**Hand-over after customer visit: facade cleaning robot**

The customer builds roof hoists for office towers. Its clients want to wash glass without people on ropes. It needs a robot that hangs on the hoist's line and washes the facade as it travels. It will sell 50 a year, each with a hoist.

- Drops of up to 200 m. The line hangs plumb over the glass face. Nothing may be fixed at street level.
- Flush glazing, with some transoms up to 30 mm proud.
- At least 900 mm cleaned in one pass.
- The glass is coated: the cleaning tool may press with at most 40 N, dry or soaked.
- Hoist: 1,500 N rated pull, shackle with a 16 mm pin. A separate safety line limits a catch to 3,000 N and needs its own anchorage.
- Roof supply: 380 V, at most 400 W for the robot. Water comes by a G1/2 coupling, at up to 4 bar on the roof; use at most 2.5 l/min.
- Electric parts to IP54. An emergency stop on the robot, tied into the hoist's.
- At most 65 kg with whatever it is moved and parked on. One person wheels it through a door 1.2 m wide and 2.2 m high. It must stand alone on a roof with a 5 degree fall.
- The worn cleaning surface is changed on the roof without tools.
- Build cost at most 11,000 euros, and at most 8,000 euros of tooling in all.

Our shop cuts, folds, turns, mills and welds, and assembles. Regular suppliers do plastics moulding and forming, castings, forgings, extrusions, rubber, springs, printing, plating and anodising, and electronics.

---

## What hangs on the line

I budget 52 kg with the stand, and 2 kg of water in the cleaning surface. The stand stays on the roof, but I count its mass as a reserve. With 140 N of drag from hose, cables, wheels and tool, the hoist pulls 54 × 9.81 + 140 = 670 N.

The line hardly leans the robot on the glass. Its hook stands 0.26 m off the face, so on 10 m of line the push is 530 × 0.26 / 10 = 14 N, and on 200 m it is 0.7 N. A washing tool needs about 30 N. Something else must hold the robot on.

| Problem | Option | Result |
|---|---|---|
| Holding on | Fan, 0.5 m across, 140 N | Ideal power about 2,400 W; 400 W allowed |
| | Guide wires | Need fixing at street level |
| | **Sliding suction cups at light vacuum** | A 30 W pump; chosen |
| Frame | Steel tube, 60 × 20 × 2 | 9 kg more than aluminium |
| | **Aluminium tube, same size** | About 5 kg; chosen |
| Shells | Injection moulded | Tools this large exceed 8,000 euros |
| | **Vacuum formed** | Simple tools, one shared by two pieces; chosen |
| Tool force | Head's weight and a fixed spring | About 45 N when soaked; 40 N allowed |
| | **The same, with the spring trimmed** | Water's moment balanced; chosen |

## Washing downward, with the roller last

Cups and wheels mark glass. So the robot washes going down: four wheels and four cups run ahead, and the roller follows above them. A roller at the bottom would leave tracks on clean glass.

The fleece is 150 mm in diameter and 998 mm long between its rounded ends. The wheels are bought wheelchair wheels, 318 mm in diameter, 960 mm apart in height. They meet a 30 mm transom at 36 degrees; a 125 mm wheel would meet it at 59.

## Cups that hold and still slide

Each cup works on 88 cm² at 5 kPa: 44 N, of which I expect 35 N after the bellows' own spring. Four give 140 N: about 30 N for the roller and 55 N for each axle. Five mist nozzles wet the glass for the lips. A relief valve limits the vacuum, and a throttle for each cup keeps one that crosses a joint from releasing the others.

The cups ride on one carrier with 70 mm of stroke. The motor's 0.4 N m on a 4 mm lead, at 0.4 efficiency, gives 2π × 0.4 × 0.4 / 0.004 = 250 N against 140 N. Drawn in, the lips stand 35 mm off the glass.

## A head that presses the same wet or dry

The roller sits on a stalk that swings 15 degrees about a pin between the hanger arms. On flat glass it stands 8 degrees back; folded fully, the fleece clears the glass by 39 mm.

The head's weight presses the roller on, and a spring on the stalk's tail bears part of it. At the rest stop the spring's 79 N at a lever of 147 mm takes 11.6 N m. On the glass, 8 degrees back, I expect about 9.5 N m to be left, over a height of 0.30 m: 32 N.

Two kilograms of water add 2 × 9.81 × 0.243 = 4.8 N m at the rest stop. A small actuator draws the spring 20 mm further: 20 × 1.6 × 0.147 = 4.7 N m. Drawn to its end, 85 mm from the dry setting, it folds the head. The spring then pulls with at most (49 + 85) × 1.6 = 214 N, against the actuator's 250 N. At the back stop it still gives 102 × 1.6 × 0.097 = 16 N m, barely more than I expect a soaked head to need; the longer draw in the check below must cover that.

The roller needs 32 × 0.075 = 2.4 N m at a friction of 1. A drum motor in its core gives 5.5 N m at 200 rpm, takes no width, and sheds its heat to the wash water.

## From hook to frame

The eye is clamped in the middle of an M16 stainless rod between two 5 mm stainless arms. At the hoist's full 1,500 N the rod bends at the nut's edge with 750 × 32 / 244 = 98 MPa. Its nuts, tightened to 20 N m, add about 20 / (0.2 × 0.016) / 157 = 40 MPa. Soft stainless yields at about 205 MPa, which an M12 rod would reach in bending alone near 1,060 N.

The safety line clips to its own 20 mm tie rod: 3,000 × 101 / 4 / 785 = 96 MPa. At 16 mm, like the other tie rods, it would be 3,000 × 101 / 4 / 398 = 190 MPa, too close to yield above a street.

The arms bolt to two inner rails, which stand in a folded channel at the bottom. The axles are 12 mm. A wheel's 28 N stresses its axle to 28 × 124 / 170 = 20 MPa.

## Pieces and how they are made

At 50 a year I use laser cutting, sawn stock and short turning runs.

| Pieces | Material | Process and what it asks |
|---|---|---|
| Front shell, rear cover, lower panel | ASA | Vacuum formed; draft, round corners, routed openings |
| Rails, rungs, stays | 6061-T6 | Sawn tube, welded, anodised as one frame |
| Bows, trays, hood | 5052-H32 | Laser cut, then rolled or folded where needed |
| Stalk, posts, carrier, axle blocks | 6061-T6 | Sawn stock, drilled |
| Hanger arms, eye, strip, stand | Stainless 304 | Laser cut; strip and stand folded |
| Axles, tie rods, stems | Stainless 304 | Turned, ground where they slide or carry bearings |
| Stand pads | Acetal | Laser cut, countersunk |
| Seam strips | EPDM | Cut from sheet |
| Spray bar | PVC | Sawn tube, cemented caps |
| Padding, fleece | Foam, felt | Cut; the fleece closes by hook-and-loop |

Motors, pumps, valves, wheels, cups, bearings, sensors and the 24 V supply are bought. So are the stand's chocks and strap and the wind gauge, which the model leaves out.

## Water, air and power from the roof

A 200 m column adds 19.6 bar to the roof's 4 bar. The inlet coupling, strainer, regulator and tube are therefore for 25 bar. Eight jets at 0.2 l/min and five nozzles at 0.1 use 2.1 l/min.

The motors, pumps and valves at their ratings draw 13.75 A at 24 V: 330 W, or about 370 W from the mains at 0.9 efficiency. At the 10 A of the roller motor's fuse, it would be about 420 W. Its driver is therefore limited to 8 A, which still gives 5.5 N m. Mains, water and the stop loop enter through the bottom bow, where an eye relieves hose and cables. The control box and the safety relay sit above the pumps and valves; the 24 V supply, lower down, is potted. In a stop the drives and water go off, but the vacuum stays on.

## Building it and opening it on a roof

Weld the stand and frame. Build the hanger with its head and lower it between the inner rails. Then come trays, cup unit, hoses and cables, front shell, wheels and roller. The robot is lowered into its stand before the rear cover goes on.

That cover is cut out round the stand's rear posts, so four screws free it with the robot parked. The fleece peels off with the roller in place. The stand rolls on two wheels at its balance point, and at 14 degrees a heel meets the floor behind the centre of mass.

## Check against the brief

| Target | Verdict |
|---|---|
| 200 m drops | To be tested: sliding cups at 5 kPa are the main risk |
| Nothing at street level | Met |
| Transoms of 30 mm | Clearance met for a single transom: 35 mm at the cups, 39 mm at the roller. Missed with a second one under the lower wheels, 1.33 m further down: the roller keeps only 27 mm and brushes the first. The cups go in together and the head is folded meanwhile, so above each transom a band of 480 + 130 = 610 mm stays unwashed: missed until cups that go in one by one are worked out. On a long line they take hold again only in calm air. The stalk must swing 2 degrees further, 320 × 0.035 = 11 mm at the roller, and back stop and rear cover must make room. The stop would come 6 mm further forward, where its hole cuts the front wall of the inner rail, so a new place for it has to be worked out, with arms, cover and actuator. The spring, stretched 98 mm there, gives only 98 × 1.6 × 0.088 = 14 N m, about what a soaked head needs, so the actuator must draw it further. A wind gauge for the hoist's cabinet comes with each robot; its limit must still be set by trials |
| 900 mm a pass | Met, 998 mm |
| At most 40 N on the glass | About 32 N expected; to be tested |
| Hoist, 1,500 N; 16 mm pin | Met: hauling takes 670 N, the eye's rod bears the full 1,500 N at 138 MPa with its preload, against 205, and the slot is 18 mm |
| 3,000 N catch | Tie rod 96 MPa, under half of yield; arms and welds to be tested |
| 380 V, 400 W | About 370 W expected, with the roller motor held to 8 A; to be measured with board, relay and sensors on |
| G1/2, 4 bar, 2.5 l/min | Met, 2.1 l/min. Inlet coupling, strainer, regulator and tube are for 25 bar, against 23.6 bar on the longest drop. Polyamide weakens with heat, so the tube's rating inside a sunlit shell has to be confirmed, or a thicker wall taken |
| IP54 | To be tested. The shells only keep spray off, so each electric part has its own rating, IP65 or better |
| Emergency stop | Met: on the rear cover, wired to the hoist's loop |
| 65 kg | To be weighed: 52 kg budgeted, perhaps 60 kg as built, with chocks and strap. A steel frame would then make 69 kg |
| Door 1.2 × 2.2 m | Met, 1,066 × 1,921 mm |
| Wheeled by one person | To be tested |
| 5 degree fall | To be tested; I expect it to tip at about 13 degrees sideways. With a front tube only as long as the stand's sides are apart, 330 mm, it would be about 10, so the tube is 600 mm long. The fall pulls with 60 × 9.81 × 0.087 = 51 N, and the wheels have no brakes: two rubber chocks come with the stand, so that the front tube's friction isn't all that keeps it from rolling. The longer tube doesn't help against wind from the front or back: the wheels stand about 0.16 m behind the centre of mass, which is about 1.05 m up, so it still rocks back onto its heel at about 9 degrees. What wind it bears alone has still to be worked out; until then a strap, also supplied, ties it to the hoist whenever it is left |
| Surface changed without tools | Met for the fleece; the narrow cuffs at its ends are glued and stay on |
| 11,000 and 8,000 euros | Not costed: build and tooling must both be priced before release; served by formed shells, sawn tube and bought wheels |

Two more points stay open. The roller stands about 1.5 m above the robot's underside, so the foot of the facade stays for hand washing; the customer has to be asked whether that will do. And an axle bends when one wheel takes about 280 N, so a hard knock against the wall can cost an axle: the force of such a knock has to be worked out, and the axle made thick enough for it.

The model that follows doesn't have the stalk's longer swing yet, nor the back stop, rear cover and actuator that go with it, nor cups that go in one by one. Don't release it without them.

design.py (build123d, millimetres) builds the pieces and their assembly, and ends with product, the parts list, where each made piece names the folder of its shop programs. Its other words: bodies: what moves as one, the first standing still; joins: how the copies of a body hold; joints: a tree, each at 0 in the pose drawn; lifts_off: kept on by its weight, or free to be pulled out; flexible: thin and springy; stops: copies that meet at the end of a range; couples: gears, screws, belts and cables; springs: their two ends; cables: drawn only; order: each copy with the way it comes from, and how far; show: about six seconds of the product at work; comes_out: pulls right out; yearly: how many are made in a year; spec: the ratings, loads, sizes and flows of such a product; drives: what moves each axis; tools: tool points with their payload; unit: two parts of one bought reducer or screw. Part 1 of 4:

FILE: design.py
"""Line-hung facade cleaning robot on its transport stand. The wall lies at -y, both axles at y = 0."""

import functools
import math

from build123d import *


def sin(degrees):
    return math.sin(math.radians(degrees))


def cos(degrees):
    return math.cos(math.radians(degrees))


def tan(degrees):
    return math.tan(math.radians(degrees))


X, Y, Z = Vector(1, 0, 0), Vector(0, 1, 0), Vector(0, 0, 1)
SIDES = (-1, 1)  # left, right
QUARTERS = (0, 90, 180, 270)
UP, DOWN = (Align.CENTER, Align.CENTER, Align.MIN), (Align.CENTER, Align.CENTER, Align.MAX)
PITCH = {3: 0.5, 4: 0.7, 5: 0.8, 6: 1, 8: 1.25, 10: 1.5, 12: 1.75}  # ISO metric coarse
CLEAR = {3: 3.4, 4: 4.5, 5: 5.5, 6: 6.6, 8: 9, 10: 11, 12: 13, 16: 17}
WASHER = {4: (4.3, 9, 0.8), 6: (6.4, 12, 1.6), 10: (10.5, 20, 2)}  # ISO 7089
WIDE_WASHER = {6: (6.4, 18, 1.6), 8: (8.4, 24, 2)}  # ISO 7093
G18_D, G18_PITCH, G18_CORE = 9.73, 0.907, 8.8  # G1/8 ports
G12_D, G12_PITCH = 20.955, 1.814  # G1/2 water inlet
LEAD_IN, RUNNING, PRESS = 0.5, 0.05, 0.06  # chamfers; what comes off a shaft that turns or slides; interference in and of plastics
BUSH_PLAY = 0.1  # what a plain bearing's bore keeps over its nominal size, once the press has closed it

# Shells
HALF_W, TOP_Z, BOTTOM_Z, FRONT_Y = 261, 1430, 150, -25
SEAM_Y, SEAM_W, SEAM_T = 120, 28, 6
WALL, DRAFT, SKIRT, SKIRT_DRAFT = 2.9, 3, 16, 1.2  # formed from 4 mm sheet
ARCH_R, CORNER_R, BROW_R = 670, 32, 110
CHIN_R, CROWN_R, BLEND_R = 50, 300, 4
FLAT_HALF, SLOPE = 110, 10  # the front is flat in the middle and falls away to each side
RIM_Y, BACK_Y, ARCH_Z = SEAM_Y - SEAM_W / 2, 2 * SEAM_Y - FRONT_Y, TOP_Z - ARCH_R
RECESS_DEPTH, RECESS_Z, RECESS_HALF = 13, (222, 736), (120, 100)
RECESS_R, RECESS_DRAFT = (25, 95), 40
SCOOP_HALF, SCOOP_Z, SCOOP_R = 62, 1321, 135
SCOOP_RISE, SCOOP_DRAFT = 80, 55
NOTCH_HALF, NOTCH_Z, NOTCH_R = 43, 1409, 24  # where the stalk leaves
SLOT_W, SLOT_Z = 16, 1365  # in the rear cover, for the hanger
REAR_NOTCH = (56, 14)  # wide and deep, in its rim, for the stalk when the head folds
# The rear cover laps over a fixed panel, on which the stand's rear pads bear; so it comes off with the robot in its stand
CUTOUT_HALF, CUTOUT_Z, CUTOUT_R = 180, 392, 25  # its cut-out, round the stand's rear posts
PANEL_T, PANEL_OVER = 2, 0.1  # formed from 3 mm sheet, its wall comes a little thicker
PANEL_LAP, PANEL_PLAY, PANEL_END = 15, 1, 162
PANEL_IN = PANEL_T + PANEL_PLAY  # its inside is the cover's own, and stands so much further in and up
PANEL_SEAT = WALL + PANEL_PLAY - PANEL_OVER  # under the cover's outside; washers and pads lie here
# Four ultrasonic sensors look along the wall, two up from the back of the hood and two down from the front shell
RANGE_D, RANGE_L, RANGE_NUT = 18, 50, (24, 4)
RANGE_UP, RANGE_DOWN = (265, 30), (200, 60)  # across the robot, and above the roller's axis; x and y
SHELF, SHELF_LEG, SHELF_HOLE = (36, 32), 26, 20
STOP_AT, STOP_D, STOP_L, STOP_PLATE = (165, 1040), 22, 42, (60, 1)  # the emergency stop, on its back
GROMMET_X, GROMMET_Y, GROMMET_HOLE = 128, 52, 14
HANDLE_Z, HANDLE_PITCH, HANDLE_FOOT = 830, 140, 22
HANDLE_W, HANDLE_H, HANDLE_SEAT = 26, 45, 16
# wide holes let the shells grow in the sun
HANDLE_Y, SCREW_Y, SCREW_PITCH = 100, 98, 120
SCREW_HOLE, SCREW_PILOT, COVER_HOLE = 5.5, 3.4, 8
SCREW_X, HANDLE_X = (HALF_W + (y - RIM_Y + SKIRT) * tan(SKIRT_DRAFT) for y in (SCREW_Y + 4, RIM_Y))  # where they bear on the skirt
SHELL_SCREW_Z = [HANDLE_Z + k * SCREW_PITCH for k in range(-5, 5)]
HANDLE_BOLT_Z = [HANDLE_Z + s * HANDLE_PITCH / 2 for s in SIDES]
BUTTON_Y, BUTTON_D = 55, 19
BUTTON_Z = [HANDLE_Z + dz for dz in (71, 43, -43, -71)]  # up, down, start, service

# Wheels
WHEEL_D, TYRE_W, RIM_R = 318, 44, 125
WHEEL_X, AXLE_Z = 296, (340, 1300)
WHEEL_HUB = (-32, 18)  # from the tyre's middle, outward
WHEEL_TURN = {(-1, 0): 115, (-1, 1): 60, (1, 0): 185, (1, 1): 22}  # where a window stands, from +y toward +z
WHEEL_BEARING = (12, 28, 8)  # 6001
AXLE_D, AXLE_PLAY, AXLE_THREAD = 12, 0.01, 10
AXLE_END, AXLE_RELIEF, AXLE_HOLE = 18, 2.5, 19
AXLE_HALF = WHEEL_X + WHEEL_HUB[1] - 0.5  # to the shoulder, which lies inside the outer bearing
SLEEVE_D, SLEEVE_WALL = 16, 1.5  # spacer tubes on the axles

# Frame, of aluminium tube 60 x 20 x 2
TUBE_W, TUBE_H, TUBE_WALL, TUBE_R = 20, 60, 2, 0.5
# the skirts spring onto the sides; water drains through the end play
SHELL_PLAY, END_PLAY, BOW_T = 0.1, 1.5, 3
BOW_LEG, BOW_FLAT = 15, 8
SILL_HALF, SILL_LEG = 215, 20  # both edges of the bottom bow are folded up, from beyond one saddle to beyond the other
INSET = WALL + SHELL_PLAY
FRAME_HALF, FRAME_BOTTOM = HALF_W - INSET, BOTTOM_Z + INSET + END_PLAY
FRAME_FRONT, FRAME_BACK = SEAM_Y - TUBE_H / 2, SEAM_Y + TUBE_H / 2
ARCH_ANGLE = math.degrees(math.asin((HALF_W - CORNER_R) / (ARCH_R - CORNER_R)))
SHOULDER_Z = ARCH_Z + (ARCH_R - CORNER_R) * cos(ARCH_ANGLE)  # where the sides run into the top corners
RAIL_Z = (BOTTOM_Z + CORNER_R + BOW_LEG + END_PLAY, SHOULDER_Z - BOW_LEG - END_PLAY)
SIDE_RAIL_X, INNER_RAIL_X = FRAME_HALF - TUBE_W / 2, 66
INNER_GAP = 2 * INNER_RAIL_X - TUBE_W
INNER_MITRE = math.degrees(math.asin(INNER_RAIL_X / (ARCH_R - INSET - BOW_T)))
INNER_RAIL_Z = (FRAME_BOTTOM + BOW_T, ARCH_Z + (ARCH_R - INSET - BOW_T) * cos(INNER_MITRE) - END_PLAY - 0.1)
BAY_X, RUNG_L, RUNG_Z = (SIDE_RAIL_X + INNER_RAIL_X) / 2, SIDE_RAIL_X - INNER_RAIL_X - TUBE_W, (AXLE_Z[0], 820, AXLE_Z[1])
TOP_BOW_END, SEAM_TOP_END, SEAM_BOTTOM_END = 57, 48, 133
INLET_X, INLET_HOLES, DRAIN_D = 118, (24.3, 20.5), 6  # water left, mains right
INSULATOR, INSULATOR_NECK = (21.2, 27, 1.5), 24  # two nylon washers, one with a neck, keep the brass inlet off the aluminium
LOOP_X, LOOP_D = 88, 12  # the stop loop and the link to the cabinet have an inlet and a cable of their own
WASTE_X, WASTE_Y, WASTE_HOLE = -20, 8.5, 10  # the trap's drain and the vacuum pump's exhaust leave here
DRIVER_D, DRIVER_NOTCH = 10, 12  # the way for a driver to the hanger's bolts
STAY_PLAY, EARTH_Z, EARTH_L = 0.5, 195, 14
M6_SLEEVE_D = 10  # every bolt through a tube clamps a sleeve
TRAY_T, TRAY_W, TRAY_SCREW_X, CLINCH_HOLE = 2, 156, 55, 5.4
TRAY_L, TRAY_Y = AXLE_Z[1] - AXLE_Z[0] + 2 * TUBE_W, FRAME_FRONT - TRAY_T
# Axle blocks
BLOCK_W, BLOCK_H, BLOCK_NOSE = 30, 20, 9
BLOCK_BOLT, BLOCK_BORE = 8, 12.1
POST_D, POST_THREAD, POST_Z, PANEL_POST_Z = 14, 18, (605, 1210), 230  # posts of the rear cover and of the lower panel
POST_L = BACK_Y - WALL - FRAME_BACK
STAY_L = BACK_Y - PANEL_IN - (BAY_X - FLAT_HALF) * tan(SLOPE) - WALL / cos(SLOPE) - STAY_PLAY - FRAME_BACK

# Hanger
ARM_T, EYE_AT, EYE_T, EYE_W = 5, (102, 1827), 6, 40
EYE_L, EYE_SLOT, EYE_SLOT_FROM = 74, 18, 28
EYE_WASHER, EYE_NUT_H, EYE_ROD_L = (17, 30, 3), 14.8, 160  # M16, for the hoist's full pull
HANGER_PLAY = 0.5  # to each inner rail; the crush sleeves reach across it
ARM_X = INNER_GAP / 2 - HANGER_PLAY - ARM_T  # inner face
ARM_TIP_R, ARM_FOOT_R, SLOT_X = 19, 20, ARM_X - 1.5
ARM_BACK = [(124, 1824), (219, 1675), (257, 1480), (249, 1430), (222, 1370), (226, 1290), (178, 1212)]  # from the tip down
ARM_FRONT = [(85, 1812), (151, 1680), (164, 1500), (146, 1432), (100, 1370)]
ARM_WINDOWS = [[(189, 1510), (228, 1510), (228, 1462), (204, 1392), (150, 1392), (184, 1462)], [(185, 1555), (229, 1555), (199, 1675), (172, 1675)],
    [(114, 1322), (186, 1322), (186, 1270), (146, 1266), (142, 1204), (108, 1196)]]  # the upper and lower ones
STALK_D, STALK_WALL, STALK_LEAN = 80, 2, 28
# The head swings on a pivot inside the shell, between two buffers; with the wheels on the wall it stands halfway
PIVOT, STALK_TAIL, SWING = (SEAM_Y, 1346), 175, 15
TIE_D, TIE_L, TIE_THREAD = 16, 2 * ARM_X, 20
TIE_SPIGOT, TIE_SPIGOT_L, TIE_BOLT = 12, ARM_T - 0.5, 8
BUFFER_D, BUFFER_L, CRUSH_D, CRUSH_L = 26, 60, 16, TUBE_W + HANGER_PLAY
STALK_HUB_D, STALK_HUB_L, BUSH_D = 25, TIE_L - 2.4, 18
BUSH_L, BUSH_FLANGE = 17, 1


def on_stalk(along, behind, lean=STALK_LEAN):
    return PIVOT[0] - along * sin(lean) + behind * cos(lean), PIVOT[1] + along * cos(lean) + behind * sin(lean)


STOP_GAP = (STALK_D + BUFFER_D) / 2
REST_STOP = on_stalk(-85, STOP_GAP)  # the head's weight holds the tail against it
BACK_STOP = on_stalk(-165, -STOP_GAP, STALK_LEAN - SWING)
# It sees the tail from the rest stop to 3 degrees past the working place; an obstacle that folds the head further switches it off.
HEAD_SENSOR = on_stalk(-110, 0, STALK_LEAN - 4.5)
CLAMP_AT, CLAMP_LOBE, CLAMP_REACH, CLAMP_T = (226, 1344), 8, 14, 1.5  # grips the roller's lead where it leaves
SAFETY_TIE, SAFETY_D = (208, 1532), 20  # the safety line clips on here; its rod is thicker than the others, for the catch
SENSOR_D, SENSOR_L, SENSOR_GAP = 12, 50, 2  # inductive, M12 x 1
# The head's weight presses the roller on, with about 30 N; a soft, open-wound spring on the tail bears the rest. A small actuator draws
# the spring further as the fleece takes up water, and with all its stroke folds the head off the glass
LUG_T, LUG_HOOK, LUG_ROOT, HOOK_HOLE, HOOK_EDGE = 5, (-178, 45), (-172, -122), 5, 9
BALANCE_X, BALANCE_D, BALANCE_WIRE, BALANCE_COILS = -(STALK_D + LUG_T) / 2, 26, 3.2, 48
BALANCE_L, BALANCE_STRETCH, BALANCE_LEAN = 250, 49, 11
BALANCE_WAY = Vector(0, sin(BALANCE_LEAN), cos(BALANCE_LEAN))
BALANCE_ENDS = [Vector(BALANCE_X, *on_stalk(*LUG_HOOK)) - BALANCE_WAY * length for length in (BALANCE_L, 0)]
BRACKET_T, BRACKET_H = 3, 120
WATER_TRIM, TRIM_RANGE = 20, (-15, 85)  # the actuator's stroke for 2 kg of water, and all of it
ACTUATOR, ACTUATOR_TOP = (INNER_GAP + 2 * BALANCE_X - 2 * BRACKET_T, 36, 170), -106  # its case, from the eye of its rod
ACTUATOR_SCREWS = [(16, ACTUATOR_TOP - dz) for dz in (40, 130)]
PISTON_D, PISTON_L, PISTON_Z, TRIM_ROD_D = 14, 8, ACTUATOR_TOP - 19, 8

# Head; its own plane has x toward the back of the hood and y up, from the roller's axis
ROLLER_AT, NOD = (-123, 1614), 8
HOOD_L, HOOD_T, HOOD_BEND = 1054, 2, 3
HOOD_OFF, HOOD_BACK, HOOD_LIP = 107, 160, 30
FLARE = STALK_LEAN - NOD
HOOD_CORNER = (HOOD_BACK - HOOD_OFF * sin(FLARE)) / cos(FLARE)  # along a panel, from the point nearest the roller
STALK_REACH = (PIVOT[0] - ROLLER_AT[0]) * sin(STALK_LEAN) + (ROLLER_AT[1] - PIVOT[1]) * cos(STALK_LEAN) - HOOD_OFF
STALK_ALONG = (PIVOT[0] - ROLLER_AT[0]) * cos(STALK_LEAN) - (ROLLER_AT[1] - PIVOT[1]) * sin(STALK_LEAN)
FLANGE, DOUBLER, FLANGE_BOLTS = (180, 100, 8), (220, 100, 3), [(x, y) for x in (-65, 65) for y in (-32, 16)]
STALK_L = STALK_REACH - FLANGE[2] - DOUBLER[2]
END_T, NOSE_R, END_SCREWS, END_LIP = 6, 36, 30, 2
HOOD_GROMMET, HOSE_X, HOSE_ALONG = 16, -245, 100  # where the hose enters the hood
# the lead's connector and two ribs
LEAD_X, LEAD_Y, RIB_X = 105, -25, 80
RIB_T, RIB_ALONG, RIB_GAP = 3, (40, 95), 12
# The spray bar behind the jets is of PVC. Its feet hold it off the hood, so that a socket 24 across goes on each jet
BAR_W, BAR_WALL, BAR_HALF = 20, 4, 490
CAP_PLAY, CAP_HEAD, CAP_R = 0.2, 4, 1  # the play of a cap's spigot takes the cement
BAR_CAP, BAR_PLUG, BAR_ALONG, JET_PITCH = 12, BAR_W - 2 * BAR_WALL - CAP_PLAY, 60, 133
JET_X = [(k - 3.5) * JET_PITCH for k in range(8)]
BAR_FOOT, BAR_FEET = (20, 4, 50), [k * JET_PITCH for k in (-3, -1, 1, 3)]
BAR_SCREW, BAR_HOLE = 38, 5.5  # from the bar's front; the wide holes let the bar grow
FEED_X = -2 * JET_PITCH
CLINCH_M8 = (10.5, 1.4, 12.7, 5.5)  # shank and body of the flange's nuts
CORE_D, CORE_WALL, PILE, SLEEVE_HALF = 100, 2, 25, 511
# The fleece is a wrap, drawn tight on a padding of open-cell foam and closed by a hook-and-loop tape
FLEECE_T, FLEECE_GRIP, FLEECE_GAP = 5, 2, 1
CUFF_R, CUFF_EDGE = 12, 4.8
FLEECE_D, FLEECE_HALF = CORE_D + 2 * PILE, SLEEVE_HALF - CUFF_R
FOAM_D, FOAM_BORE, FOAM_HALF = FLEECE_D - 2 * FLEECE_T + FLEECE_GRIP, CORE_D - 1, SLEEVE_HALF - FLEECE_T
TAPE_T, TAPE_ANGLE = 1, 40
# Inside the roller
ROLLER_BEARING, SEAL = (20, 42, 12), (25, 42, 7)  # 6004; DIN 3760 lip seal
CORE_BORE, SPIGOT_D, SPIGOT_L, CORE_THREAD = 96.6, 96.5, 12, 8  # both ends of the core are bored
HUB_OUT, HUB_COLLAR, HUB_L, HUB_BOSS_D = 11, 8, 32, 52
HUB_BORE_L, HUB_NECK, HUB_NECK_L = 23, 36, 25.5
HUB_SEAT_D, STUB_D = ROLLER_BEARING[1] - 0.02, ROLLER_BEARING[0] - 0.03  # the outer ring turns, so it is the tight one: N7, against a shoulder
STUB_FLANGE_D, STUB_FLANGE, STUB_SHOULDER, STUB_L = 56, 10, 22, 35
DOWEL_D, DOWEL_L, DOWEL_Y, DOWEL_PLAY = 4, 8, 22, 0.2  # two in each end plate; the roller's flanges slide onto them from the front
# A drum motor is the right end of the core. Its oil carries its heat to its shell, and the wash water takes it from there.
DRUM_L, DRUM_PILOT, DRUM_PCD, DRUM_THREAD = 160, (40, 4), 56, 10
SHAFT_D, SHAFT_FLAT, ROLLER_LEAD, LEAD_SLIT = 20, 1.5, 7, 8
STATOR_D, STATOR_Z = 60, (15, 130)
MOTOR_FLANGE, END_FLOAT, SET_SCREW_L = 14, 3, 16  # the flange slides on the shaft by the float; its set screw is tightened last
DISC_COLLAR, DISC_FLOOR, DISC_RECESS = 4, 6, 70
DRUM_X = HOOD_L / 2 - MOTOR_FLANGE - END_FLOAT
CORE_ENDS = (HUB_OUT + HUB_COLLAR - HOOD_L / 2, DRUM_X - DRUM_L - DISC_COLLAR)

# Cups. They hold the robot on the wall while it washes: at a light vacuum they slide on the glass, which the mist nozzles keep wet.
CUP_Z, CUP_PITCH, CUP_Y = 875, 160, -121
CUP_D, CUP_L, CUP_FLOOR = 130, 73, 38
CUP_LUG_H, CUP_NOSE_H = 9, 5  # the rubber lugs stand well over the holder's metal
STEMS = [k * CUP_PITCH for k in (1.5, 0.5, -0.5, -1.5)]
MISTS = [k * CUP_PITCH for k in (2, 1, 0, -1, -2)]
STRIP_W, STRIP_Z, STRIP_Y, STRIP_T = 64, (376, 1212), -29.5, 1.5
STRIP_DEPTH, STRIP_PLAY, STRIP_SCREWS = 22, 1.2, 36
STEM_D, STEM_BORE, STEM_L, MIST_HOLE = 16, 8, 274, 10.2
RATING_PLATE, RATING_Z = (52, 114, 0.5), 441
# Behind the strip
CUP_STROKE, STEM_GIVE, SCREW_LEAD = 70, 16, 4
GUIDE_W, GUIDE_L, WIPER, WIPER_GRIP = 45, 40, (22, 4), 0.8
GUIDE_SLEEVE_L, STEM_HOLE = 35, 17  # wiper and sleeve are shut in between strip and cup plate
PLATE_T, PLATE_W, EAR_W = 6, 56, 24
PLATE_Y = STRIP_Y + STRIP_T + GUIDE_L
RODS, ROD_D, STANDOFF_L = (200, -200), 12, FRAME_FRONT - PLATE_Y - PLATE_T
ROD_L = STANDOFF_L + TUBE_H + 2 * PLATE_T  # the rods pass through reamed holes in both plates
COLLAR_D, COLLAR_L, COLLAR_GRIP = 22, 2.5, 0.5  # rubber stops, which grip the rods and lie on the plates
# The bushings are of double length, for they alone keep the carrier square when the cups pull unevenly
# body, length, flange, its thickness, screw circle, pilot behind the flange: LMFP12LUU; Tr10x4 nut
BUSHING, LEAD_NUT = (21, 57, 42, 6, 32, 6), (16, 25, 36, 5, 27, 0)
# The carrier is a channel, open to the front. Only its guide block guides a stem: it floats in the carrier.
CARRIER_W, CARRIER_H, CARRIER_T, CARRIER_HOLE, SENSOR_Z = 50, 30, 4, 17.5, 42
CARRIER_HALF, CARRIER_BACK = STEMS[0] + 16, FRAME_BACK - COLLAR_L - CUP_STROKE - BUSHING[3] - BUSHING[5]
CARRIER_Y = CARRIER_BACK - CARRIER_T
SPRING_D, SPRING_WIRE, SPRING_COILS = 24, 1.5, 4
SPRING_L, SPRING_FREE = 34, 46
SEAT_D, SEAT_FLANGE, SEAT_SPIGOT = 28, 3, 20.5
SEAT_L, SEAT_Y = SEAT_FLANGE + SPRING_L - STEM_GIVE, CARRIER_Y - SPRING_L - SEAT_FLANGE
CLIP_GROOVE, CLIP_T, CLIP_W = 12, 1.3, 1.35  # DIN 6799
CLIP_Y = (SEAT_Y - CLIP_T, CARRIER_BACK)
# NEMA 23
NEMA_W, NEMA_HOLES, NEMA_PILOT = 57, 47.14, 38.1
NEMA_L, NEMA_FLANGE, LEAD_D = 76, 5, 10  # with the driver on its back
ROTOR_D, ROTOR_Z = 30, (15, 45)

# On the trays, each with its place (x, z) and its screw holes
PAIR = [(-24, 0), (24, 0)]
PORT_H, PORT_Y, FOOT_T = 22, 32, 3
BOX, BOX_WALL, BOX_LID, BOSS_H = (150, 200, 70), 3, 20, 6
BOARD, BOARD_HOLES = (130, 160, 2), [(x, y) for x in (-60, 60) for y in (-75, 0, 75)]
LID_SCREWS = [(x, y) for x in (-68, 68) for y in (-93, 93)]
SUPPLY, SUPPLY_Z = (125, 262, 44), 430  # low and behind the frame, where it keeps the robot from tipping forward
SUPPLY_TRAY_L, SUPPLY_TRAY_Z, SUPPLY_RISE = 340, 418, 60
SUPPLY_Y = FRAME_BACK + SUPPLY_RISE + TRAY_T
SUPPLY_BOLT_Z = [SUPPLY_TRAY_Z + dz for dz in (-155, 160)]
SUPPLY_TRAY_SCREWS = [(side * INNER_RAIL_X, z) for side in SIDES for z in SUPPLY_BOLT_Z]
PUMP_HOLES = [(x, y) for x in (-36, 36) for y in (-30, 30)]
UNITS = {
    "Strainer": ((-115, 475), PAIR),
    "Regulator": ((-115, 565), PAIR),
    "Water valve": ((-115, 655), PAIR),
    "Water pump": ((-191, 480), PUMP_HOLES),
    "Control box": ((-161, 1055), [(x, y) for x in (-55, 55) for y in (-108, 108)]),
    "Vacuum pump": ((123, 430), PUMP_HOLES),
    "Trap": ((139, 666), PAIR),
    "Vent valve": ((200, 500), PAIR),
    "Vacuum manifold": ((195, 745), PAIR),
    "Safety relay": ((BAY_X, 900), [(x, y) for x in (-30, 30) for y in (-57, 57)]),
    "Power supply": ((0, SUPPLY_Z), [(x, y) for x in (-40, 40) for y in (-139, 139)]),
}
WATER_MANIFOLD, MANIFOLD_L, MANIFOLD_H, OUTLET_PITCH = (-115, 700), 124, 34, 20  # the water manifold sits on the front of the left tray
PUMP_PORT, MANIFOLD_W, RELAY = (22, 72), 24, (80, 100, 55)
TRAP_DROP, BOWL_D, BOWL_L = 26, 38, 60  # the bowl hangs under the ports, with its drain at the bottom
EARTH_AT = (0, 272)
TRAY_WINDOWS = {-1: [(-BAY_X, 890, 116, 90), (-195, 680, 60, 200), (-BAY_X, 1055, 120, 180), (-BAY_X, 1226, 124, 96)],
    1: [(BAY_X, 1126, 124, 296), (BAY_X, 585, 124, 110), (122, 745, 54, 100), (199, 420, 40, 100)]}  # x, z, wide, high
# The board's plugs: x, y and the cable's diameter. Each cable enters the box in line with its plug.
POWER_ROW = {"vent valve": (-56, 5), "vacuum pump": (-41, 5), "supply": (-26, 7), "safety relay": (-13, 8), "roller": (1, ROLLER_LEAD),
    "water pump": (14, 5), "water valve": (29, 5), "cup motor": (44, 5), "head trim": (54, 5)}
CUP_SWITCHES = [f"cup {k}" for k in (1, 2, 3, 4)]
SIGNAL_ROW = ("up", "down", "start", "service", "water switch", *CUP_SWITCHES, "cups out", "cups in", "head clear")
TOP_ROW = {"below left": 20, "below right": 10, "link": -40}
PLUGS = {**{name: (x, -47, d) for name, (x, d) in POWER_ROW.items()}, **{name: (55 - 10 * k, 50, 3) for k, name in enumerate(SIGNAL_ROW)},
    **{name: (x, 71, 3) for name, x in TOP_ROW.items()}}
ENTRY_H = {**dict.fromkeys(POWER_ROW, 45), **dict.fromkeys([*SIGNAL_ROW, *TOP_ROW], 58)}

# Stand
STAND_HALF, STAND_T, STAND_BEND, STAND_FLANGE = 165, 2.5, 3, 19
FOOT_D, FOOT_WALL, FOOT_Y = 20, 1.5, -110
FOOT_HALF = 300  # the front foot reaches out beyond the sides, against tipping sideways
STAND_RAKE, STAND_LOW, CRADLE_Z = 5, 6, 135
FRONT_POST, REAR_POST, LEG_FLANGE, SADDLE_W = (205, 540), (205, 380), (30, 170), 60  # from and to in z
PAD_W, PAD_T, PAD_PLAY, PAD_SINK = 18, 6, 0.2, 1  # the thin shells give way to the pads by more than they stray
FRONT_PAD_SCREWS, REAR_PAD_SCREWS = (301, 335, 526), (230, 355)
STAND_BACK, STAND_TIE, TIE_SLOT, STAND_TIE_Z = 320, 102, (256, 42), 241
# It is wheeled at its balance point. At this tilt a heel in the middle meets the floor, well behind the centre of mass
STAND_TILT, HEEL_Y, HEEL_TIP, HEEL_SOLE = 14, 440, 18, 100
HEEL_WINDOW = [(266, 34), (350, 56), (316, 80), (266, 66)]
# A post enters a hole beside the middle of the bottom bow, so that the robot seats only the right way round
KEY_X, KEY_HOLE, KEY_Z = 36, 26, (24, 310)
STAND_WINDOWS = [[(-68, 28), (-61, 112), (60, 28)], [(30, 112), (210, 112), (120, 42)]]
CASTOR_D, CASTOR_W, CASTOR_X, CASTOR_Y = 110, 30, 206, 238
CASTOR_HALF = CASTOR_X + CASTOR_W / 2 + 0.3
TILT_Y = CASTOR_Y + CASTOR_D / 2 * tan(STAND_TILT / 2)  # from here the stand's underside rises as a tangent to its wheels


# ---------------------------------------------------------------- common features


def at(point, axis=Z, across=None):
    """A place whose z runs along axis and whose x runs along across."""
    return Plane(tuple(point), x_dir=across, z_dir=axis).location


def square(pitch):
    return [(x * pitch / 2, y * pitch / 2) for x in SIDES for y in SIDES]


def circle(pcd, first=45):
    return [(pcd / 2 * cos(first + a), pcd / 2 * sin(first + a)) for a in QUARTERS]


def drill(d, depth):
    """A hole into the work from each current place."""
    Cylinder(d / 2, depth, align=DOWN, mode=Mode.SUBTRACT)


def tap(d, depth, pitch=None):
    """A blind thread, drilled three pitches deeper."""
    pitch = pitch or PITCH[d]
    drill(d, depth)
    drill(d - pitch, depth + 3 * pitch)


def lead_in(d):
    """The chamfer at a bore's mouth."""
    Cone(d / 2, d / 2 + LEAD_IN, LEAD_IN, align=DOWN, mode=Mode.SUBTRACT)


def countersink(d, sunk=0):
    """For an ISO 10642 head."""
    head, tip = 1.12 * d + sunk + 1, d / 2
    with Locations((0, 0, 1)):
        Cone(tip, head, head - tip, align=DOWN, mode=Mode.SUBTRACT)


def revolved(profile):
    """A round body from its half section (r, z)."""
    with BuildPart() as p:
        with BuildSketch(Plane.XZ):
            Polygon(*profile, align=None)
        revolve(axis=Axis.Z)
    return p.part


def ring(bore, outside, length):
    with BuildPart() as p:
        with BuildSketch():
            Circle(outside / 2)
            Circle(bore / 2, mode=Mode.SUBTRACT)
        extrude(amount=length)
    return p.part


def box_tube(w, h, wall, start, end):
    with BuildPart() as p:
        with BuildSketch(Plane.XY.offset(start)):
            RectangleRounded(w, h, TUBE_R)
            Rectangle(w - 2 * wall, h - 2 * wall, mode=Mode.SUBTRACT)
        extrude(amount=end - start)
    return p.part


def band(moves, t):
    """The section of a bent sheet. It starts along +x, t thick to its left; a move is a length or (inside radius, angle to the left)."""
    spot, heading, edges = Vector(0, 0), 0, [Edge.make_line((0, 0), (0, t))]
    for move in moves:
        left = Vector(-sin(heading), cos(heading))
        if isinstance(move, tuple):
            radius, angle = move
            centre = spot + left * (radius + t if angle > 0 else -radius)
            arcs = [[centre + (start - centre).rotate(Axis.Z, share * angle) for share in (0, 0.5, 1)] for start in (spot, spot + left * t)]
            edges += [Edge.make_three_point_arc(*arc) for arc in arcs]
            spot, heading = arcs[0][2], heading + angle
        else:
            step = Vector(cos(heading), sin(heading)) * move
            edges += [Edge.make_line(start, start + step) for start in (spot, spot + left * t)]
            spot += step
    return Face(Wire([*edges, Edge.make_line(spot, spot + Vector(-sin(heading), cos(heading)) * t)]))


def flange(start, end, t, radius, angle, length):
    """A flange bent up from the edge start to end of a sheet that lies on z = 0 to the left of it."""
    edge = Vector(*end) - Vector(*start)
    section = Plane(Vector(*start), x_dir=edge.cross(Z), z_dir=-edge) * band([(radius, angle), length], t)
    return Solid.extrude(section, edge)


def tapped_bar(d, length, thread, depth):
    with BuildPart() as p:
        Cylinder(d / 2, length, align=UP)
        with Locations(at((0, 0, length)), at((0, 0, 0), -Z)):
            tap(thread, depth)
    return p.part


# ---------------------------------------------------------------- shells, vacuum formed in white ASA


@functools.cache
def tub(inset, past=0):
    """The plain body of a shell, inset from its outside, and running past its rim."""
    front, knee, reach = FRONT_Y + inset, RIM_Y - SKIRT, 200
    crease, side, low, top = FLAT_HALF - inset * tan(SLOPE / 2), HALF_W - inset, BOTTOM_Z + inset, ARCH_R - inset
    corner_y = (front + (side - knee * tan(DRAFT) - crease) * tan(SLOPE)) / (1 - tan(DRAFT) * tan(SLOPE))
    corner_x, lean = side - (knee - corner_y) * tan(DRAFT), reach * tan(DRAFT)
    with BuildPart() as p:
        with BuildSketch() as plan:
            Polygon((-side - lean, knee + reach), (-corner_x, corner_y), (-crease, front), (crease, front), (corner_x, corner_y),
                (side + lean, knee + reach), align=None)
            fillet(plan.vertices().group_by(Axis.Y)[0], CROWN_R - inset)
        extrude(amount=TOP_Z + reach / 2)
        with BuildSketch(Plane.YZ):
            Polygon((knee + 2 * reach, low - 2 * lean), (knee - reach, low + lean), (knee - reach, -1), (knee + 2 * reach, -1), align=None)
        extrude(amount=2 * HALF_W, both=True, mode=Mode.SUBTRACT)
        with BuildSketch(Plane((0, 0, ARCH_Z), Y, X + Z)):
            Polygon((knee + 2 * reach, top + 2 * lean), (knee - reach, top - lean), (knee - reach, top + reach), (knee + 2 * reach, top + reach),
                align=None)
        revolve(axis=Axis((0, 0, ARCH_Z), Y), revolution_arc=90, mode=Mode.SUBTRACT)
        across = lambda e: e.bounding_box().max.Y < corner_y + 1 and e.bounding_box().size.X > 1
        fillet(p.edges().filter_by(across).filter_by(lambda e: e.center().Z > ARCH_Z), BROW_R - inset)
        fillet(p.edges().filter_by(across).filter_by(lambda e: e.center().Z < ARCH_Z), CHIN_R - inset)
        flanks = [f for f in p.faces().filter_by(GeomType.PLANE) if abs(f.normal_at().X) > 0.9]
        fillet([e for f in flanks for e in f.edges() if e.center().Y < knee + reach - 1], CORNER_R - inset)
        split(bisect_by=Plane((0, knee, 0), X, -Y))
        section, flare, middle = p.faces().sort_by(Axis.Y)[-1], (SKIRT + past) * tan(SKIRT_DRAFT), (TOP_Z + BOTTOM_Z) / 2
        wider, taller = flare / side, flare / (middle - low)
        rim = section.transform_geometry(Matrix([[1 + wider, 0, 0, 0], [0, 1, 0, SKIRT + past], [0, 0, 1 + taller, -taller * middle]]))
        loft([section, rim], ruled=True)  # the skirt, which lies on the frame
    return p.part


def recess(inset):
    """The tongue-shaped hollow in the lower front."""
    (z0, z1), (w0, w1), depth = RECESS_Z, RECESS_HALF, RECESS_DEPTH + 10
    with BuildPart() as p:
        with BuildSketch(Plane.XZ.offset(depth - FRONT_Y - RECESS_DEPTH - inset)) as mouth:
            Polygon((-w0, z0), (w0, z0), (w1, z1), (-w1, z1), align=None)
            for end, radius in zip((0, -1), RECESS_R):
                fillet(mouth.vertices().group_by(Axis.Y)[end], radius)
            offset(amount=inset * tan(45 - RECESS_DRAFT / 2) + depth * tan(RECESS_DRAFT))
        extrude(amount=-depth, taper=RECESS_DRAFT)
        fillet(p.faces().sort_by(Axis.Y)[-1].edges(), BLEND_R + inset)
    return p.part


def scoop(inset):
    """The hollow under the stalk: a curved floor between sloping walls."""
    centre = Vector(0, FRONT_Y + SCOOP_R * sin(SCOOP_RISE), SCOOP_Z - SCOOP_R * cos(SCOOP_RISE))
    floor, half, high = SCOOP_R - inset, SCOOP_HALF + inset * tan(45 - SCOOP_DRAFT / 2), 40
    with BuildPart() as p:
        with BuildSketch(Plane(centre, X, Z)) as s:
            Polygon((-half, -floor), (-half - high * tan(SCOOP_DRAFT), -floor - high), (half + high * tan(SCOOP_DRAFT), -floor - high),
                (half, -floor), align=None)
            fillet(s.vertices().group_by(Axis.Y)[-1], BLEND_R + inset)
        revolve(axis=Axis(centre, -X), revolution_arc=90)
    return p.part


@functools.cache
def front_form(inset, past=0):
    with BuildPart() as p:
        add(tub(inset, past))
        add(recess(inset), mode=Mode.SUBTRACT)
        fillet(p.edges(Select.NEW), 2 * BLEND_R - inset)
        add(scoop(inset), mode=Mode.SUBTRACT)
    return p.part


def strip_window():
    with BuildSketch() as s:
        with Locations((0, sum(STRIP_Z) / 2)):
            RectangleRounded(STRIP_W + 2 * STRIP_PLAY, STRIP_Z[1] - STRIP_Z[0] + 2 * STRIP_PLAY, 3)
    return s.sketch


def stalk_notch():
    with BuildSketch() as s:
        with Locations((0, NOTCH_Z + NOTCH_R + 10)):
            RectangleRounded(2 * NOTCH_HALF, 2 * NOTCH_R + 20, NOTCH_R)
    return s.sketch


def arm_slots():
    """In the rear cover, for the hanger arms; the roller's lead leaves beside the left one."""
    with BuildSketch() as s:
        with Locations(*[(side * SLOT_X, TOP_Z) for side in SIDES]):
            SlotOverall(2 * (TOP_Z - SLOT_Z), SLOT_W, rotation=90)
    return s.sketch


@functools.cache
def grommet_seat(side):
    point, normal = max(tub(0).find_intersection_points(Axis((side * GROMMET_X, GROMMET_Y, 0), Z)), key=lambda hit: hit[0].Z)
    return at(point, normal)


def button_seat(z):
    return at((-HALF_W + (RIM_Y - SKIRT - BUTTON_Y) * tan(DRAFT), BUTTON_Y, z), (-cos(DRAFT), -sin(DRAFT), 0), Z)


def range_seat(side):
    """Under the front shell, looking down."""
    return at((side * RANGE_DOWN[0], RANGE_DOWN[1], BOTTOM_Z + (RIM_Y - SKIRT - RANGE_DOWN[1]) * tan(DRAFT)), (0, -sin(DRAFT), -cos(DRAFT)), X)


def front_holes():
    """Place, diameter and depth of each drilled hole."""
    rows = ((SCREW_Y, SHELL_SCREW_Z, SCREW_HOLE), (HANDLE_Y, HANDLE_BOLT_Z, CLEAR[6]))
    flank = [(at((side * HANDLE_X, y, z), X * side), d, 2 * WALL) for side in SIDES for y, zs, d in rows for z in zs]
    axles = [(at((side * HALF_W, 0, z), X * side), AXLE_HOLE, HALF_W - BAY_X) for side in SIDES for z in AXLE_Z]
    ends = [(seat(side), d, 2 * WALL) for seat, d in ((grommet_seat, GROMMET_HOLE), (range_seat, RANGE_D + 0.2)) for side in SIDES]
    return flank + axles + [(button_seat(z), BUTTON_D + 0.2, 2 * WALL) for z in BUTTON_Z] + ends


STOP_SEAT = at((STOP_AT[0], FRONT_Y + (STOP_AT[0] - FLAT_HALF) * tan(SLOPE), STOP_AT[1]), (sin(SLOPE), -cos(SLOPE), 0), Z)


def rear_holes():
    posts = [(at((side * INNER_RAIL_X, FRONT_Y, z), -Y), COVER_HOLE, 2 * WALL) for side in SIDES for z in POST_Z]
    return posts + [(STOP_SEAT, STOP_D + 0.3, 2 * WALL)]


def panel_holes():
    return [(at((side * INNER_RAIL_X, FRONT_Y, PANEL_POST_Z - PANEL_IN), -Y), COVER_HOLE, 2 * WALL) for side in SIDES]


def stand_cutout():
    """In the rear cover, open at the bottom."""
    with BuildSketch() as s:
        with Locations((0, CUTOUT_Z)):
            RectangleRounded(2 * CUTOUT_HALF, CUTOUT_Z - BOTTOM_Z + 2 * CUTOUT_R, CUTOUT_R, align=(Align.CENTER, Align.MAX))
    return s.sketch


@functools.cache
def make_front_shell():
    with BuildPart() as p:
        add(front_form(0))
        add(front_form(WALL, 5), mode=Mode.SUBTRACT)
        with BuildSketch(Plane.XZ):
            add([strip_window(), stalk_notch()])
        extrude(amount=SEAM_Y, both=True, mode=Mode.SUBTRACT)
        add([place * Solid.make_cylinder(d / 2, depth + 1, Plane.XY.offset(-depth)) for place, d, depth in front_holes()], mode=Mode.SUBTRACT)
    return p.part


@functools.cache
def make_rear_cover():
    with BuildPart() as p:
        add(tub(0))
        add(tub(WALL, 5), mode=Mode.SUBTRACT)
        with BuildSketch(Plane.XZ):
            add([arm_slots(), stand_cutout()])
        extrude(amount=SEAM_Y, both=True, mode=Mode.SUBTRACT)
        with Locations((0, RIM_Y, TOP_Z)):
            Box(REAR_NOTCH[0], 2 * REAR_NOTCH[1], 4 * WALL, mode=Mode.SUBTRACT)
        for place, d, depth in rear_holes():
            with Locations(place):
                drill(d, depth)
    return p.part


@functools.cache
def make_lower_panel():
    """It lies inside the rear cover's cut-out, and ends short of the bottom bow"""
    with BuildPart() as p:
        add(tub(WALL - PANEL_T))
        add(tub(WALL, 5), mode=Mode.SUBTRACT)
        with BuildSketch(Plane.XZ.offset(PANEL_END + PANEL_IN - 2 * SEAM_Y)):
            Rectangle(2 * (CUTOUT_HALF + PANEL_LAP), 2 * (CUTOUT_Z + PANEL_LAP - PANEL_IN))
        extrude(amount=SEAM_Y, mode=Mode.INTERSECT)
        for place, d, depth in panel_holes():
            with Locations(place):
                drill(d, depth)
    return p.part


def over_the_top(inset, t, end):
    """From a side round the corner and along the arch to x = end, for a band whose outside lies inset under the shell's."""
    arch = ARCH_R - inset - t
    slope = ARCH_ANGLE - math.degrees(BOW_FLAT / arch)
    return [(CORNER_R - inset - t, 90 - slope), BOW_FLAT, (arch, slope - math.degrees(math.asin((end + BOW_FLAT) / arch))), BOW_FLAT]


def seam_strip(side):
    """Its origin lies on its outer face at the handle; x runs up, y inward."""
    inset, low = INSET - SEAM_T, BOTTOM_Z + CORNER_R
    moves = [HALF_W - CORNER_R - SEAM_BOTTOM_END, (CORNER_R - INSET, 90), SHOULDER_Z - low - 2 * END_PLAY, *over_the_top(inset, SEAM_T, SEAM_TOP_END)]
    with BuildPart() as p:
        with BuildSketch(Plane((FRAME_BOTTOM - SEAM_T - HANDLE_Z, HALF_W - inset - SEAM_BOTTOM_END, 0), -Y, Z)):
            add(band(moves, SEAM_T))
        extrude(amount=SEAM_W / 2, both=True)
        with BuildSketch(Plane.XZ):
            with Locations(*[(z - HANDLE_Z, side * (SEAM_Y - HANDLE_Y)) for z in HANDLE_BOLT_Z]):
                RectangleRounded(HANDLE_FOOT + 1, HANDLE_W + 1, 1)
        extrude(amount=2 * SEAM_T, both=True, mode=Mode.SUBTRACT)
    return p.part


def make_left_seam_strip():
    return seam_strip(-1)


def make_right_seam_strip():
    return seam_strip(1)


# ---------------------------------------------------------------- frame


def side_rail_holes(side):
    """The rail's x points outward."""
    rows = ((SCREW_Y, SHELL_SCREW_Z, SCREW_PILOT, 2 * TUBE_WALL), (HANDLE_Y, HANDLE_BOLT_Z, M6_SLEEVE_D + 0.1, TUBE_W + 4),
        (BACK_STOP[0], BACK_STOP[1:], DRIVER_D, TUBE_W + 4))
    return [(at((TUBE_W / 2, side * (y - SEAM_Y), z - RAIL_Z[0]), X), d, depth) for y, zs, d, depth in rows for z in zs]


def inner_rail_holes(side):
    """The rail's x points outward; every hole goes through both walls."""
    across = [(at((TUBE_W / 2, side * (y - SEAM_Y), z - INNER_RAIL_Z[0]), X), CRUSH_D + 0.1, TUBE_W + 3) for y, z in (PIVOT, BACK_STOP)]
    bolts = (*POST_Z, PANEL_POST_Z, *SUPPLY_BOLT_Z, *(CUP_Z + dz for dz in RODS))
    return across + [(at((0, TUBE_H / 2, z - INNER_RAIL_Z[0]), Y), M6_SLEEVE_D + 0.1, TUBE_H + 4) for z in bolts]


def rung_holes():
    """The pilots take the tray's screws, the through holes an axle block's."""
    return [(at((0, -TUBE_H / 2, s * TRAY_SCREW_X), -Y), SCREW_PILOT, 2 * TUBE_WALL)
        for s in SIDES] + [(at((0, -TUBE_H / 2, s * BLOCK_BOLT), -Y), M6_SLEEVE_D + 0.1, TUBE_H + 4) for s in SIDES]


def centre_rung_holes():
    """Through both walls: a vent for welding, and a drain for the anodising bath."""
    return [(at((TUBE_W / 2, 0, 0), X), DRAIN_D, TUBE_W + 3)]


def frame_tube(start, end, holes, mitre=0):
    with BuildPart() as p:
        add(box_tube(TUBE_W, TUBE_H, TUBE_WALL, start, end + (TUBE_W if mitre else 0)))
        if mitre:
            split(bisect_by=Plane((0, 0, end), z_dir=(sin(mitre), 0, cos(mitre))), keep=Keep.BOTTOM)
        for place, d, depth in holes:
            with Locations(place):
                drill(d, depth)
    return p.part


def make_left_rail():
    return frame_tube(0, RAIL_Z[1] - RAIL_Z[0], side_rail_holes(-1))


def make_right_rail():
    return frame_tube(0, RAIL_Z[1] - RAIL_Z[0], side_rail_holes(1))


def make_left_inner_rail():
    return frame_tube(0, INNER_RAIL_Z[1] - INNER_RAIL_Z[0], inner_rail_holes(-1), INNER_MITRE)


def make_right_inner_rail():
    return frame_tube(0, INNER_RAIL_Z[1] - INNER_RAIL_Z[0], inner_rail_holes(1), INNER_MITRE)


def make_rung():
    return frame_tube(-RUNG_L / 2, RUNG_L / 2, rung_holes())


def make_centre_rung():
    return frame_tube(-INNER_GAP / 2, INNER_GAP / 2, centre_rung_holes())


def make_cover_stay():
    """It stands on a lower rung, round the axle block's screws, and backs the lower panel where the stand's rear pad bears."""
    with BuildPart() as p:
        add(box_tube(TUBE_H, TUBE_W, TUBE_WALL, 0, STAY_L + TUBE_W))
        split(bisect_by=Plane((0, 0, STAY_L), z_dir=(sin(SLOPE), 0, cos(SLOPE))), keep=Keep.BOTTOM)
    return p.part


def make_earth_boss():
    """Tapped M4; the frame's own earth point."""
    return ring(4, POST_D, EARTH_L)


def on_actuator(y, z):
    """A point of the actuator's side, in y and z of the robot."""
    spot = BALANCE_ENDS[0] + BALANCE_WAY * z + BALANCE_WAY.cross(X) * y
    return spot.Y, spot.Z


BRACKET_AT = (SEAM_Y, on_actuator(0, ACTUATOR_TOP - ACTUATOR[2] / 2)[1])


def make_trim_bracket():
    """Welded flat on the left inner rail; drawn in y and z of the robot."""
    screws = [on_actuator(*spot) for spot in ACTUATOR_SCREWS]
    low, high = (BRACKET_AT[1] + s * BRACKET_H / 2 for s in SIDES)
    with BuildPart() as p:
        with BuildSketch(Plane.XY.shift_origin((-BRACKET_AT[0], -BRACKET_AT[1], 0))) as s:
            Polygon((SEAM_Y, low), (screws[1][0] + 8, low), (screws[0][0] + 14, high), (SEAM_Y, high), align=None)
            fillet(s.vertices(), 6)
            with Locations(*screws):
                Circle(CLEAR[4] / 2, mode=Mode.SUBTRACT)
        extrude(amount=BRACKET_T)
    return p.part


def make_crush_sleeve():
    return ring(CLEAR[TIE_BOLT], CRUSH_D, CRUSH_L)


def make_handle_sleeve():
    return ring(CLEAR[6], M6_SLEEVE_D, TUBE_W)


def make_long_sleeve():
    return ring(CLEAR[6], M6_SLEEVE_D, TUBE_H)


def make_top_bow():
    with BuildPart() as p:
        extrude(band([BOW_LEG, *over_the_top(INSET, BOW_T, TOP_BOW_END)], BOW_T), TUBE_H / 2, both=True)
        Box(2 * DRIVER_NOTCH, 4 * BOW_T, DRIVER_NOTCH, mode=Mode.SUBTRACT)
    return p.part


def make_bottom_bow():
    """A channel, in which the inner rails stand; it carries the robot on the stand's saddles, and hose and cables on its eye."""
    corner, half, edge = (CORNER_R - INSET - BOW_T, 90), HALF_W - CORNER_R, TUBE_H / 2 + BOW_T
    with BuildPart() as p:
        with BuildSketch():
            Rectangle(2 * half, TUBE_H)
            Rectangle(2 * SILL_HALF, 2 * edge)
            for side, d in zip(SIDES, INLET_HOLES):
                with Locations((side * INLET_X, 0)):
                    Circle(d / 2, mode=Mode.SUBTRACT)
            with Locations(*[(side * INNER_RAIL_X, 0) for side in SIDES]):
                Circle(DRAIN_D / 2, mode=Mode.SUBTRACT)
            for spots, d in (([(LOOP_X, 0)], LOOP_D + 0.3), ([(KEY_X, 0)], KEY_HOLE), ([(WASTE_X, s * WASTE_Y) for s in SIDES], WASTE_HOLE)):
                with Locations(*spots):
                    Circle(d / 2, mode=Mode.SUBTRACT)
            Circle(CLEAR[8] / 2, mode=Mode.SUBTRACT)  # for the eye that carries hose and cable
        extrude(amount=BOW_T)
        add([flange((s * half, -s * TUBE_H / 2), (s * half, s * TUBE_H / 2), BOW_T, *corner, BOW_LEG) for s in SIDES])
        add([flange((s * SILL_HALF, s * edge), (-s * SILL_HALF, s * edge), BOW_T, BOW_T, 90, SILL_LEG) for s in SIDES])
    return p.part


def unit_screws(place, holes):
    return [(place[0] + x, place[1] + z) for x, z in holes]


def clinch_spots(side):
    """Where units are screwed to the back of the left (-1), the supply's (0) or the right (1) tray."""
    return [spot for place, holes in UNITS.values() if round(place[0] / BAY_X) == side
        for spot in unit_screws(place, holes)] + [EARTH_AT] * (side == 0)


def tray(side):
    """Seen from the front, about its middle."""
    own = lambda x, z: (x - side * BAY_X, z - RUNG_Z[1])
    with BuildPart() as p:
        with BuildSketch():
            RectangleRounded(TRAY_W, TRAY_L, 6)
            for x, z, w, h in TRAY_WINDOWS[side]:
                with Locations(own(x, z)):
                    RectangleRounded(w, h, 12, mode=Mode.SUBTRACT)
            with Locations(*[own(*spot) for spot in clinch_spots(side) + unit_screws(WATER_MANIFOLD, PAIR) * (side < 0)]):
                Circle(CLINCH_HOLE / 2, mode=Mode.SUBTRACT)
            with Locations(*[(s * TRAY_SCREW_X, z - RUNG_Z[1]) for s in SIDES for z in RUNG_Z]):
                Circle(CLEAR[4] / 2, mode=Mode.SUBTRACT)
            with Locations(*[(s * BLOCK_BOLT, z - RUNG_Z[1]) for s in SIDES for z in AXLE_Z]):
                Circle(CLEAR[6] / 2, mode=Mode.SUBTRACT)
        extrude(amount=TRAY_T)
    return p.part


def make_left_tray():
    return tray(-1)


def make_right_tray():
    return tray(1)

def make_supply_tray():
    """A hat section, seen from the front; air rises through it and cools the supply."""
    t = TRAY_T
    crown, lip = INNER_GAP - 5 * t, TUBE_W - t / 2
    moves = [lip, (t, -90), SUPPLY_RISE - 3 * t, (t, 90), crown, (t, 90), SUPPLY_RISE - 3 * t, (t, -90), lip]
    with BuildPart() as p:
        with BuildSketch(Plane.XZ.shift_origin((-INNER_RAIL_X - TUBE_W / 2, 0, SUPPLY_RISE))):
            add(band(moves, t))
        extrude(amount=SUPPLY_TRAY_L / 2, both=True)
        for spots, d, face in ((clinch_spots(0), CLINCH_HOLE, t), (SUPPLY_TRAY_SCREWS, CLEAR[6], SUPPLY_RISE + t)):
            with Locations(*[(x, z - SUPPLY_TRAY_Z, face) for x, z in spots]):
                drill(d, t)
    return p.part


def make_cover_post():
    return tapped_bar(POST_D, POST_L, 6, POST_THREAD)


def make_panel_post():
    return tapped_bar(POST_D, POST_L - PANEL_IN, 6, POST_THREAD)


# ---------------------------------------------------------------- axles


def make_axle_block():
    with BuildPart() as p:
        with BuildSketch(Plane.XY.offset(-BLOCK_NOSE)):
            Rectangle(BLOCK_W, BLOCK_H)
        extrude(amount=BLOCK_NOSE + TRAY_Y)
        with Locations(*[at((s * BLOCK_W / 2, 0, 0), X * s) for s in SIDES]):
            drill(BLOCK_BORE, BLOCK_W)
            lead_in(BLOCK_BORE)
        with Locations(*[(s * BLOCK_BOLT, 0, TRAY_Y) for s in SIDES]):
            tap(6, POST_THREAD)
    return p.part


def axle_end(d, half):
    """Half section from the shoulder out: thread relief, thread and its lead."""
    r, m, relief = d / 2, AXLE_THREAD / 2, AXLE_RELIEF
    return [(r, half - LEAD_IN), (r - LEAD_IN, half), (m - 1, half), (m - 1, half + relief), (m, half + relief), (m, half + AXLE_END - 1),
        (m - 1, half + AXLE_END), (0, half + AXLE_END)]


def axle(d, half):
    return revolved(axle_end(d, half) + [(r, -z) for r, z in reversed(axle_end(d, half))])


def make_axle():
    return axle(AXLE_D - AXLE_PLAY, AXLE_HALF)


def make_stand_axle():
    return axle(AXLE_D, CASTOR_HALF)


SLEEVES = {
    "Centre sleeve": 2 * BAY_X - BLOCK_W,
    "Wheel sleeve": WHEEL_X + WHEEL_HUB[0] - BAY_X - BLOCK_W / 2,
    "Bearing spacer": WHEEL_HUB[1] - WHEEL_HUB[0] - 2 * WHEEL_BEARING[2],
    "Eye sleeve": ARM_X - EYE_T / 2 - EYE_WASHER[2] - EYE_NUT_H,
    "Stand sleeve": CASTOR_X - CASTOR_W / 2 - STAND_HALF - 0.2,
}


def sleeve(name):
    return ring(SLEEVE_D - 2 * SLEEVE_WALL, SLEEVE_D, SLEEVES[name])


def make_centre_sleeve():
    return sleeve("Centre sleeve")


def make_wheel_sleeve():
    return sleeve("Wheel sleeve")


def make_bearing_spacer():
    return sleeve("Bearing spacer")


def make_eye_sleeve():
    """Of the same tube as the stand's feet, which clears the M16 rod."""
    return ring(FOOT_D - 2 * FOOT_WALL, FOOT_D, SLEEVES["Eye sleeve"])


def make_stand_sleeve():
    return sleeve("Stand sleeve")


# ---------------------------------------------------------------- hanger and stalk


def make_hanger_arm():
    """Drawn in y and z of the robot, about the pivot."""
    (ey, ez), (by, bz) = EYE_AT, BACK_STOP
    with BuildPart() as p:
        with BuildSketch(Plane.XY.shift_origin((-PIVOT[0], -PIVOT[1], 0))) as s:
            with BuildLine():
                ThreePointArc(ARM_FRONT[0], (ey - ARM_TIP_R * sin(25), ez + ARM_TIP_R * cos(25)), ARM_BACK[0])
                ThreePointArc(*ARM_BACK[:3])
                ThreePointArc(*ARM_BACK[2:5])
                Polyline(*ARM_BACK[4:], (by + ARM_FOOT_R, bz - ARM_FOOT_R), (by - ARM_FOOT_R, bz - ARM_FOOT_R), ARM_FRONT[4])
                ThreePointArc(*ARM_FRONT[2:])
                ThreePointArc(*ARM_FRONT[:3])
            make_face()
            fillet(s.vertices().filter_by(lambda v: v.Y < PIVOT[1]), 15)
            with Locations(CLAMP_AT):
                Circle(CLAMP_LOBE)
                Circle(CLEAR[4] / 2, mode=Mode.SUBTRACT)
            for corners in ARM_WINDOWS:
                with BuildSketch(mode=Mode.SUBTRACT) as window:
                    Polygon(*corners, align=None)
                    fillet(window.vertices(), 11)
            with Locations(PIVOT, BACK_STOP, REST_STOP, SAFETY_TIE):
                Circle(TIE_SPIGOT / 2 + 0.1, mode=Mode.SUBTRACT)
            with Locations(EYE_AT):
                Circle(CLEAR[16] / 2, mode=Mode.SUBTRACT)
            with Locations(HEAD_SENSOR):
                Circle(SENSOR_D / 2, mode=Mode.SUBTRACT)
        extrude(amount=ARM_T)
    return p.part


def make_eye():
    with BuildPart() as p:
        with BuildSketch():
            SlotCenterPoint((0, EYE_L / 2), (0, EYE_L), EYE_W)
            SlotCenterPoint((0, (EYE_SLOT_FROM + EYE_L) / 2), (0, EYE_L), EYE_SLOT, mode=Mode.SUBTRACT)
            Circle(CLEAR[16] / 2, mode=Mode.SUBTRACT)
        extrude(amount=EYE_T)
    return p.part


def tie_rod(d):
    """Its spigots sit in the arms."""
    r, spigot, c = d / 2, TIE_SPIGOT / 2, LEAD_IN
    end = [(0, -TIE_SPIGOT_L), (spigot - c, -TIE_SPIGOT_L), (spigot, c - TIE_SPIGOT_L), (spigot, 0), (r - c, 0), (r, c)]
    with BuildPart() as p:
        add(revolved(end + [(x, TIE_L - z) for x, z in reversed(end)]))
        with Locations(at((0, 0, TIE_L + TIE_SPIGOT_L)), at((0, 0, -TIE_SPIGOT_L), -Z)):
            tap(TIE_BOLT, TIE_THREAD)
    return p.part


def make_tie_rod():
    """One is the head's pivot, two carry its buffers."""
    return tie_rod(TIE_D - RUNNING)


def make_safety_rod():
    """It takes the safety line."""
    return tie_rod(SAFETY_D)


def make_buffer():
    return ring(TIE_D, BUFFER_D, BUFFER_L)


def make_stalk():
    with BuildPart() as p:
        with Locations((0, 0, -STALK_TAIL)):
            add(ring(STALK_D - 2 * STALK_WALL, STALK_D, STALK_TAIL + STALK_L))
        Cylinder(STALK_HUB_D / 2, STALK_D + 2, rotation=(0, 90, 0), mode=Mode.SUBTRACT)
    return p.part


def make_tail_lug():
    """Welded along the side of the stalk's tail, with x toward its back; the balance spring hooks into it."""
    along, back = LUG_HOOK
    with BuildPart() as p:
        with BuildSketch():
            Polygon((0, LUG_ROOT[0] + HOOK_EDGE), (back, along), (0, LUG_ROOT[1] - HOOK_EDGE), align=None)
            offset(amount=HOOK_EDGE)
            with Locations((back, along)):
                Circle(HOOK_HOLE / 2, mode=Mode.SUBTRACT)
        extrude(amount=LUG_T)
    return p.part


def make_balance_spring():
    """From hook to hook."""
    return ring(BALANCE_D - 2 * BALANCE_WIRE, BALANCE_D, BALANCE_L)


def make_stalk_hub():
    with BuildPart() as p:
        add(ring(BUSH_D, STALK_HUB_D, STALK_HUB_L))
        chamfer(p.edges().filter_by(GeomType.CIRCLE).sort_by(SortBy.RADIUS)[:2], LEAD_IN)
    return p.part


def make_stalk_flange():
    with BuildPart() as p:
        with BuildSketch():
            RectangleRounded(*FLANGE[:2], 8)
            Circle(STALK_D / 2 - 10, mode=Mode.SUBTRACT)
            with Locations(*FLANGE_BOLTS):
                Circle(CLEAR[8] / 2, mode=Mode.SUBTRACT)
        extrude(amount=FLANGE[2])
    return p.part


def make_doubler():
    with BuildPart() as p:
        with BuildSketch():
            RectangleRounded(*DOUBLER[:2], 8)
            with Locations(*FLANGE_BOLTS):
                Circle(CLEAR[8] / 2, mode=Mode.SUBTRACT)
        extrude(amount=DOUBLER[2])
    return p.part


# ---------------------------------------------------------------- hood and roller; z runs across the robot


def on_panel(along, off, z=0, upper=False):
    """A point that lies along a hood panel, off from the roller's axis."""
    return Vector(along * cos(FLARE) + off * sin(FLARE), (along * sin(FLARE) - off * cos(FLARE)) * (-1 if upper else 1), z)


def flange_nut_seats():
    return [at(on_panel(STALK_ALONG + y, HOOD_OFF, x), on_panel(0, 1)) for x, y in FLANGE_BOLTS]
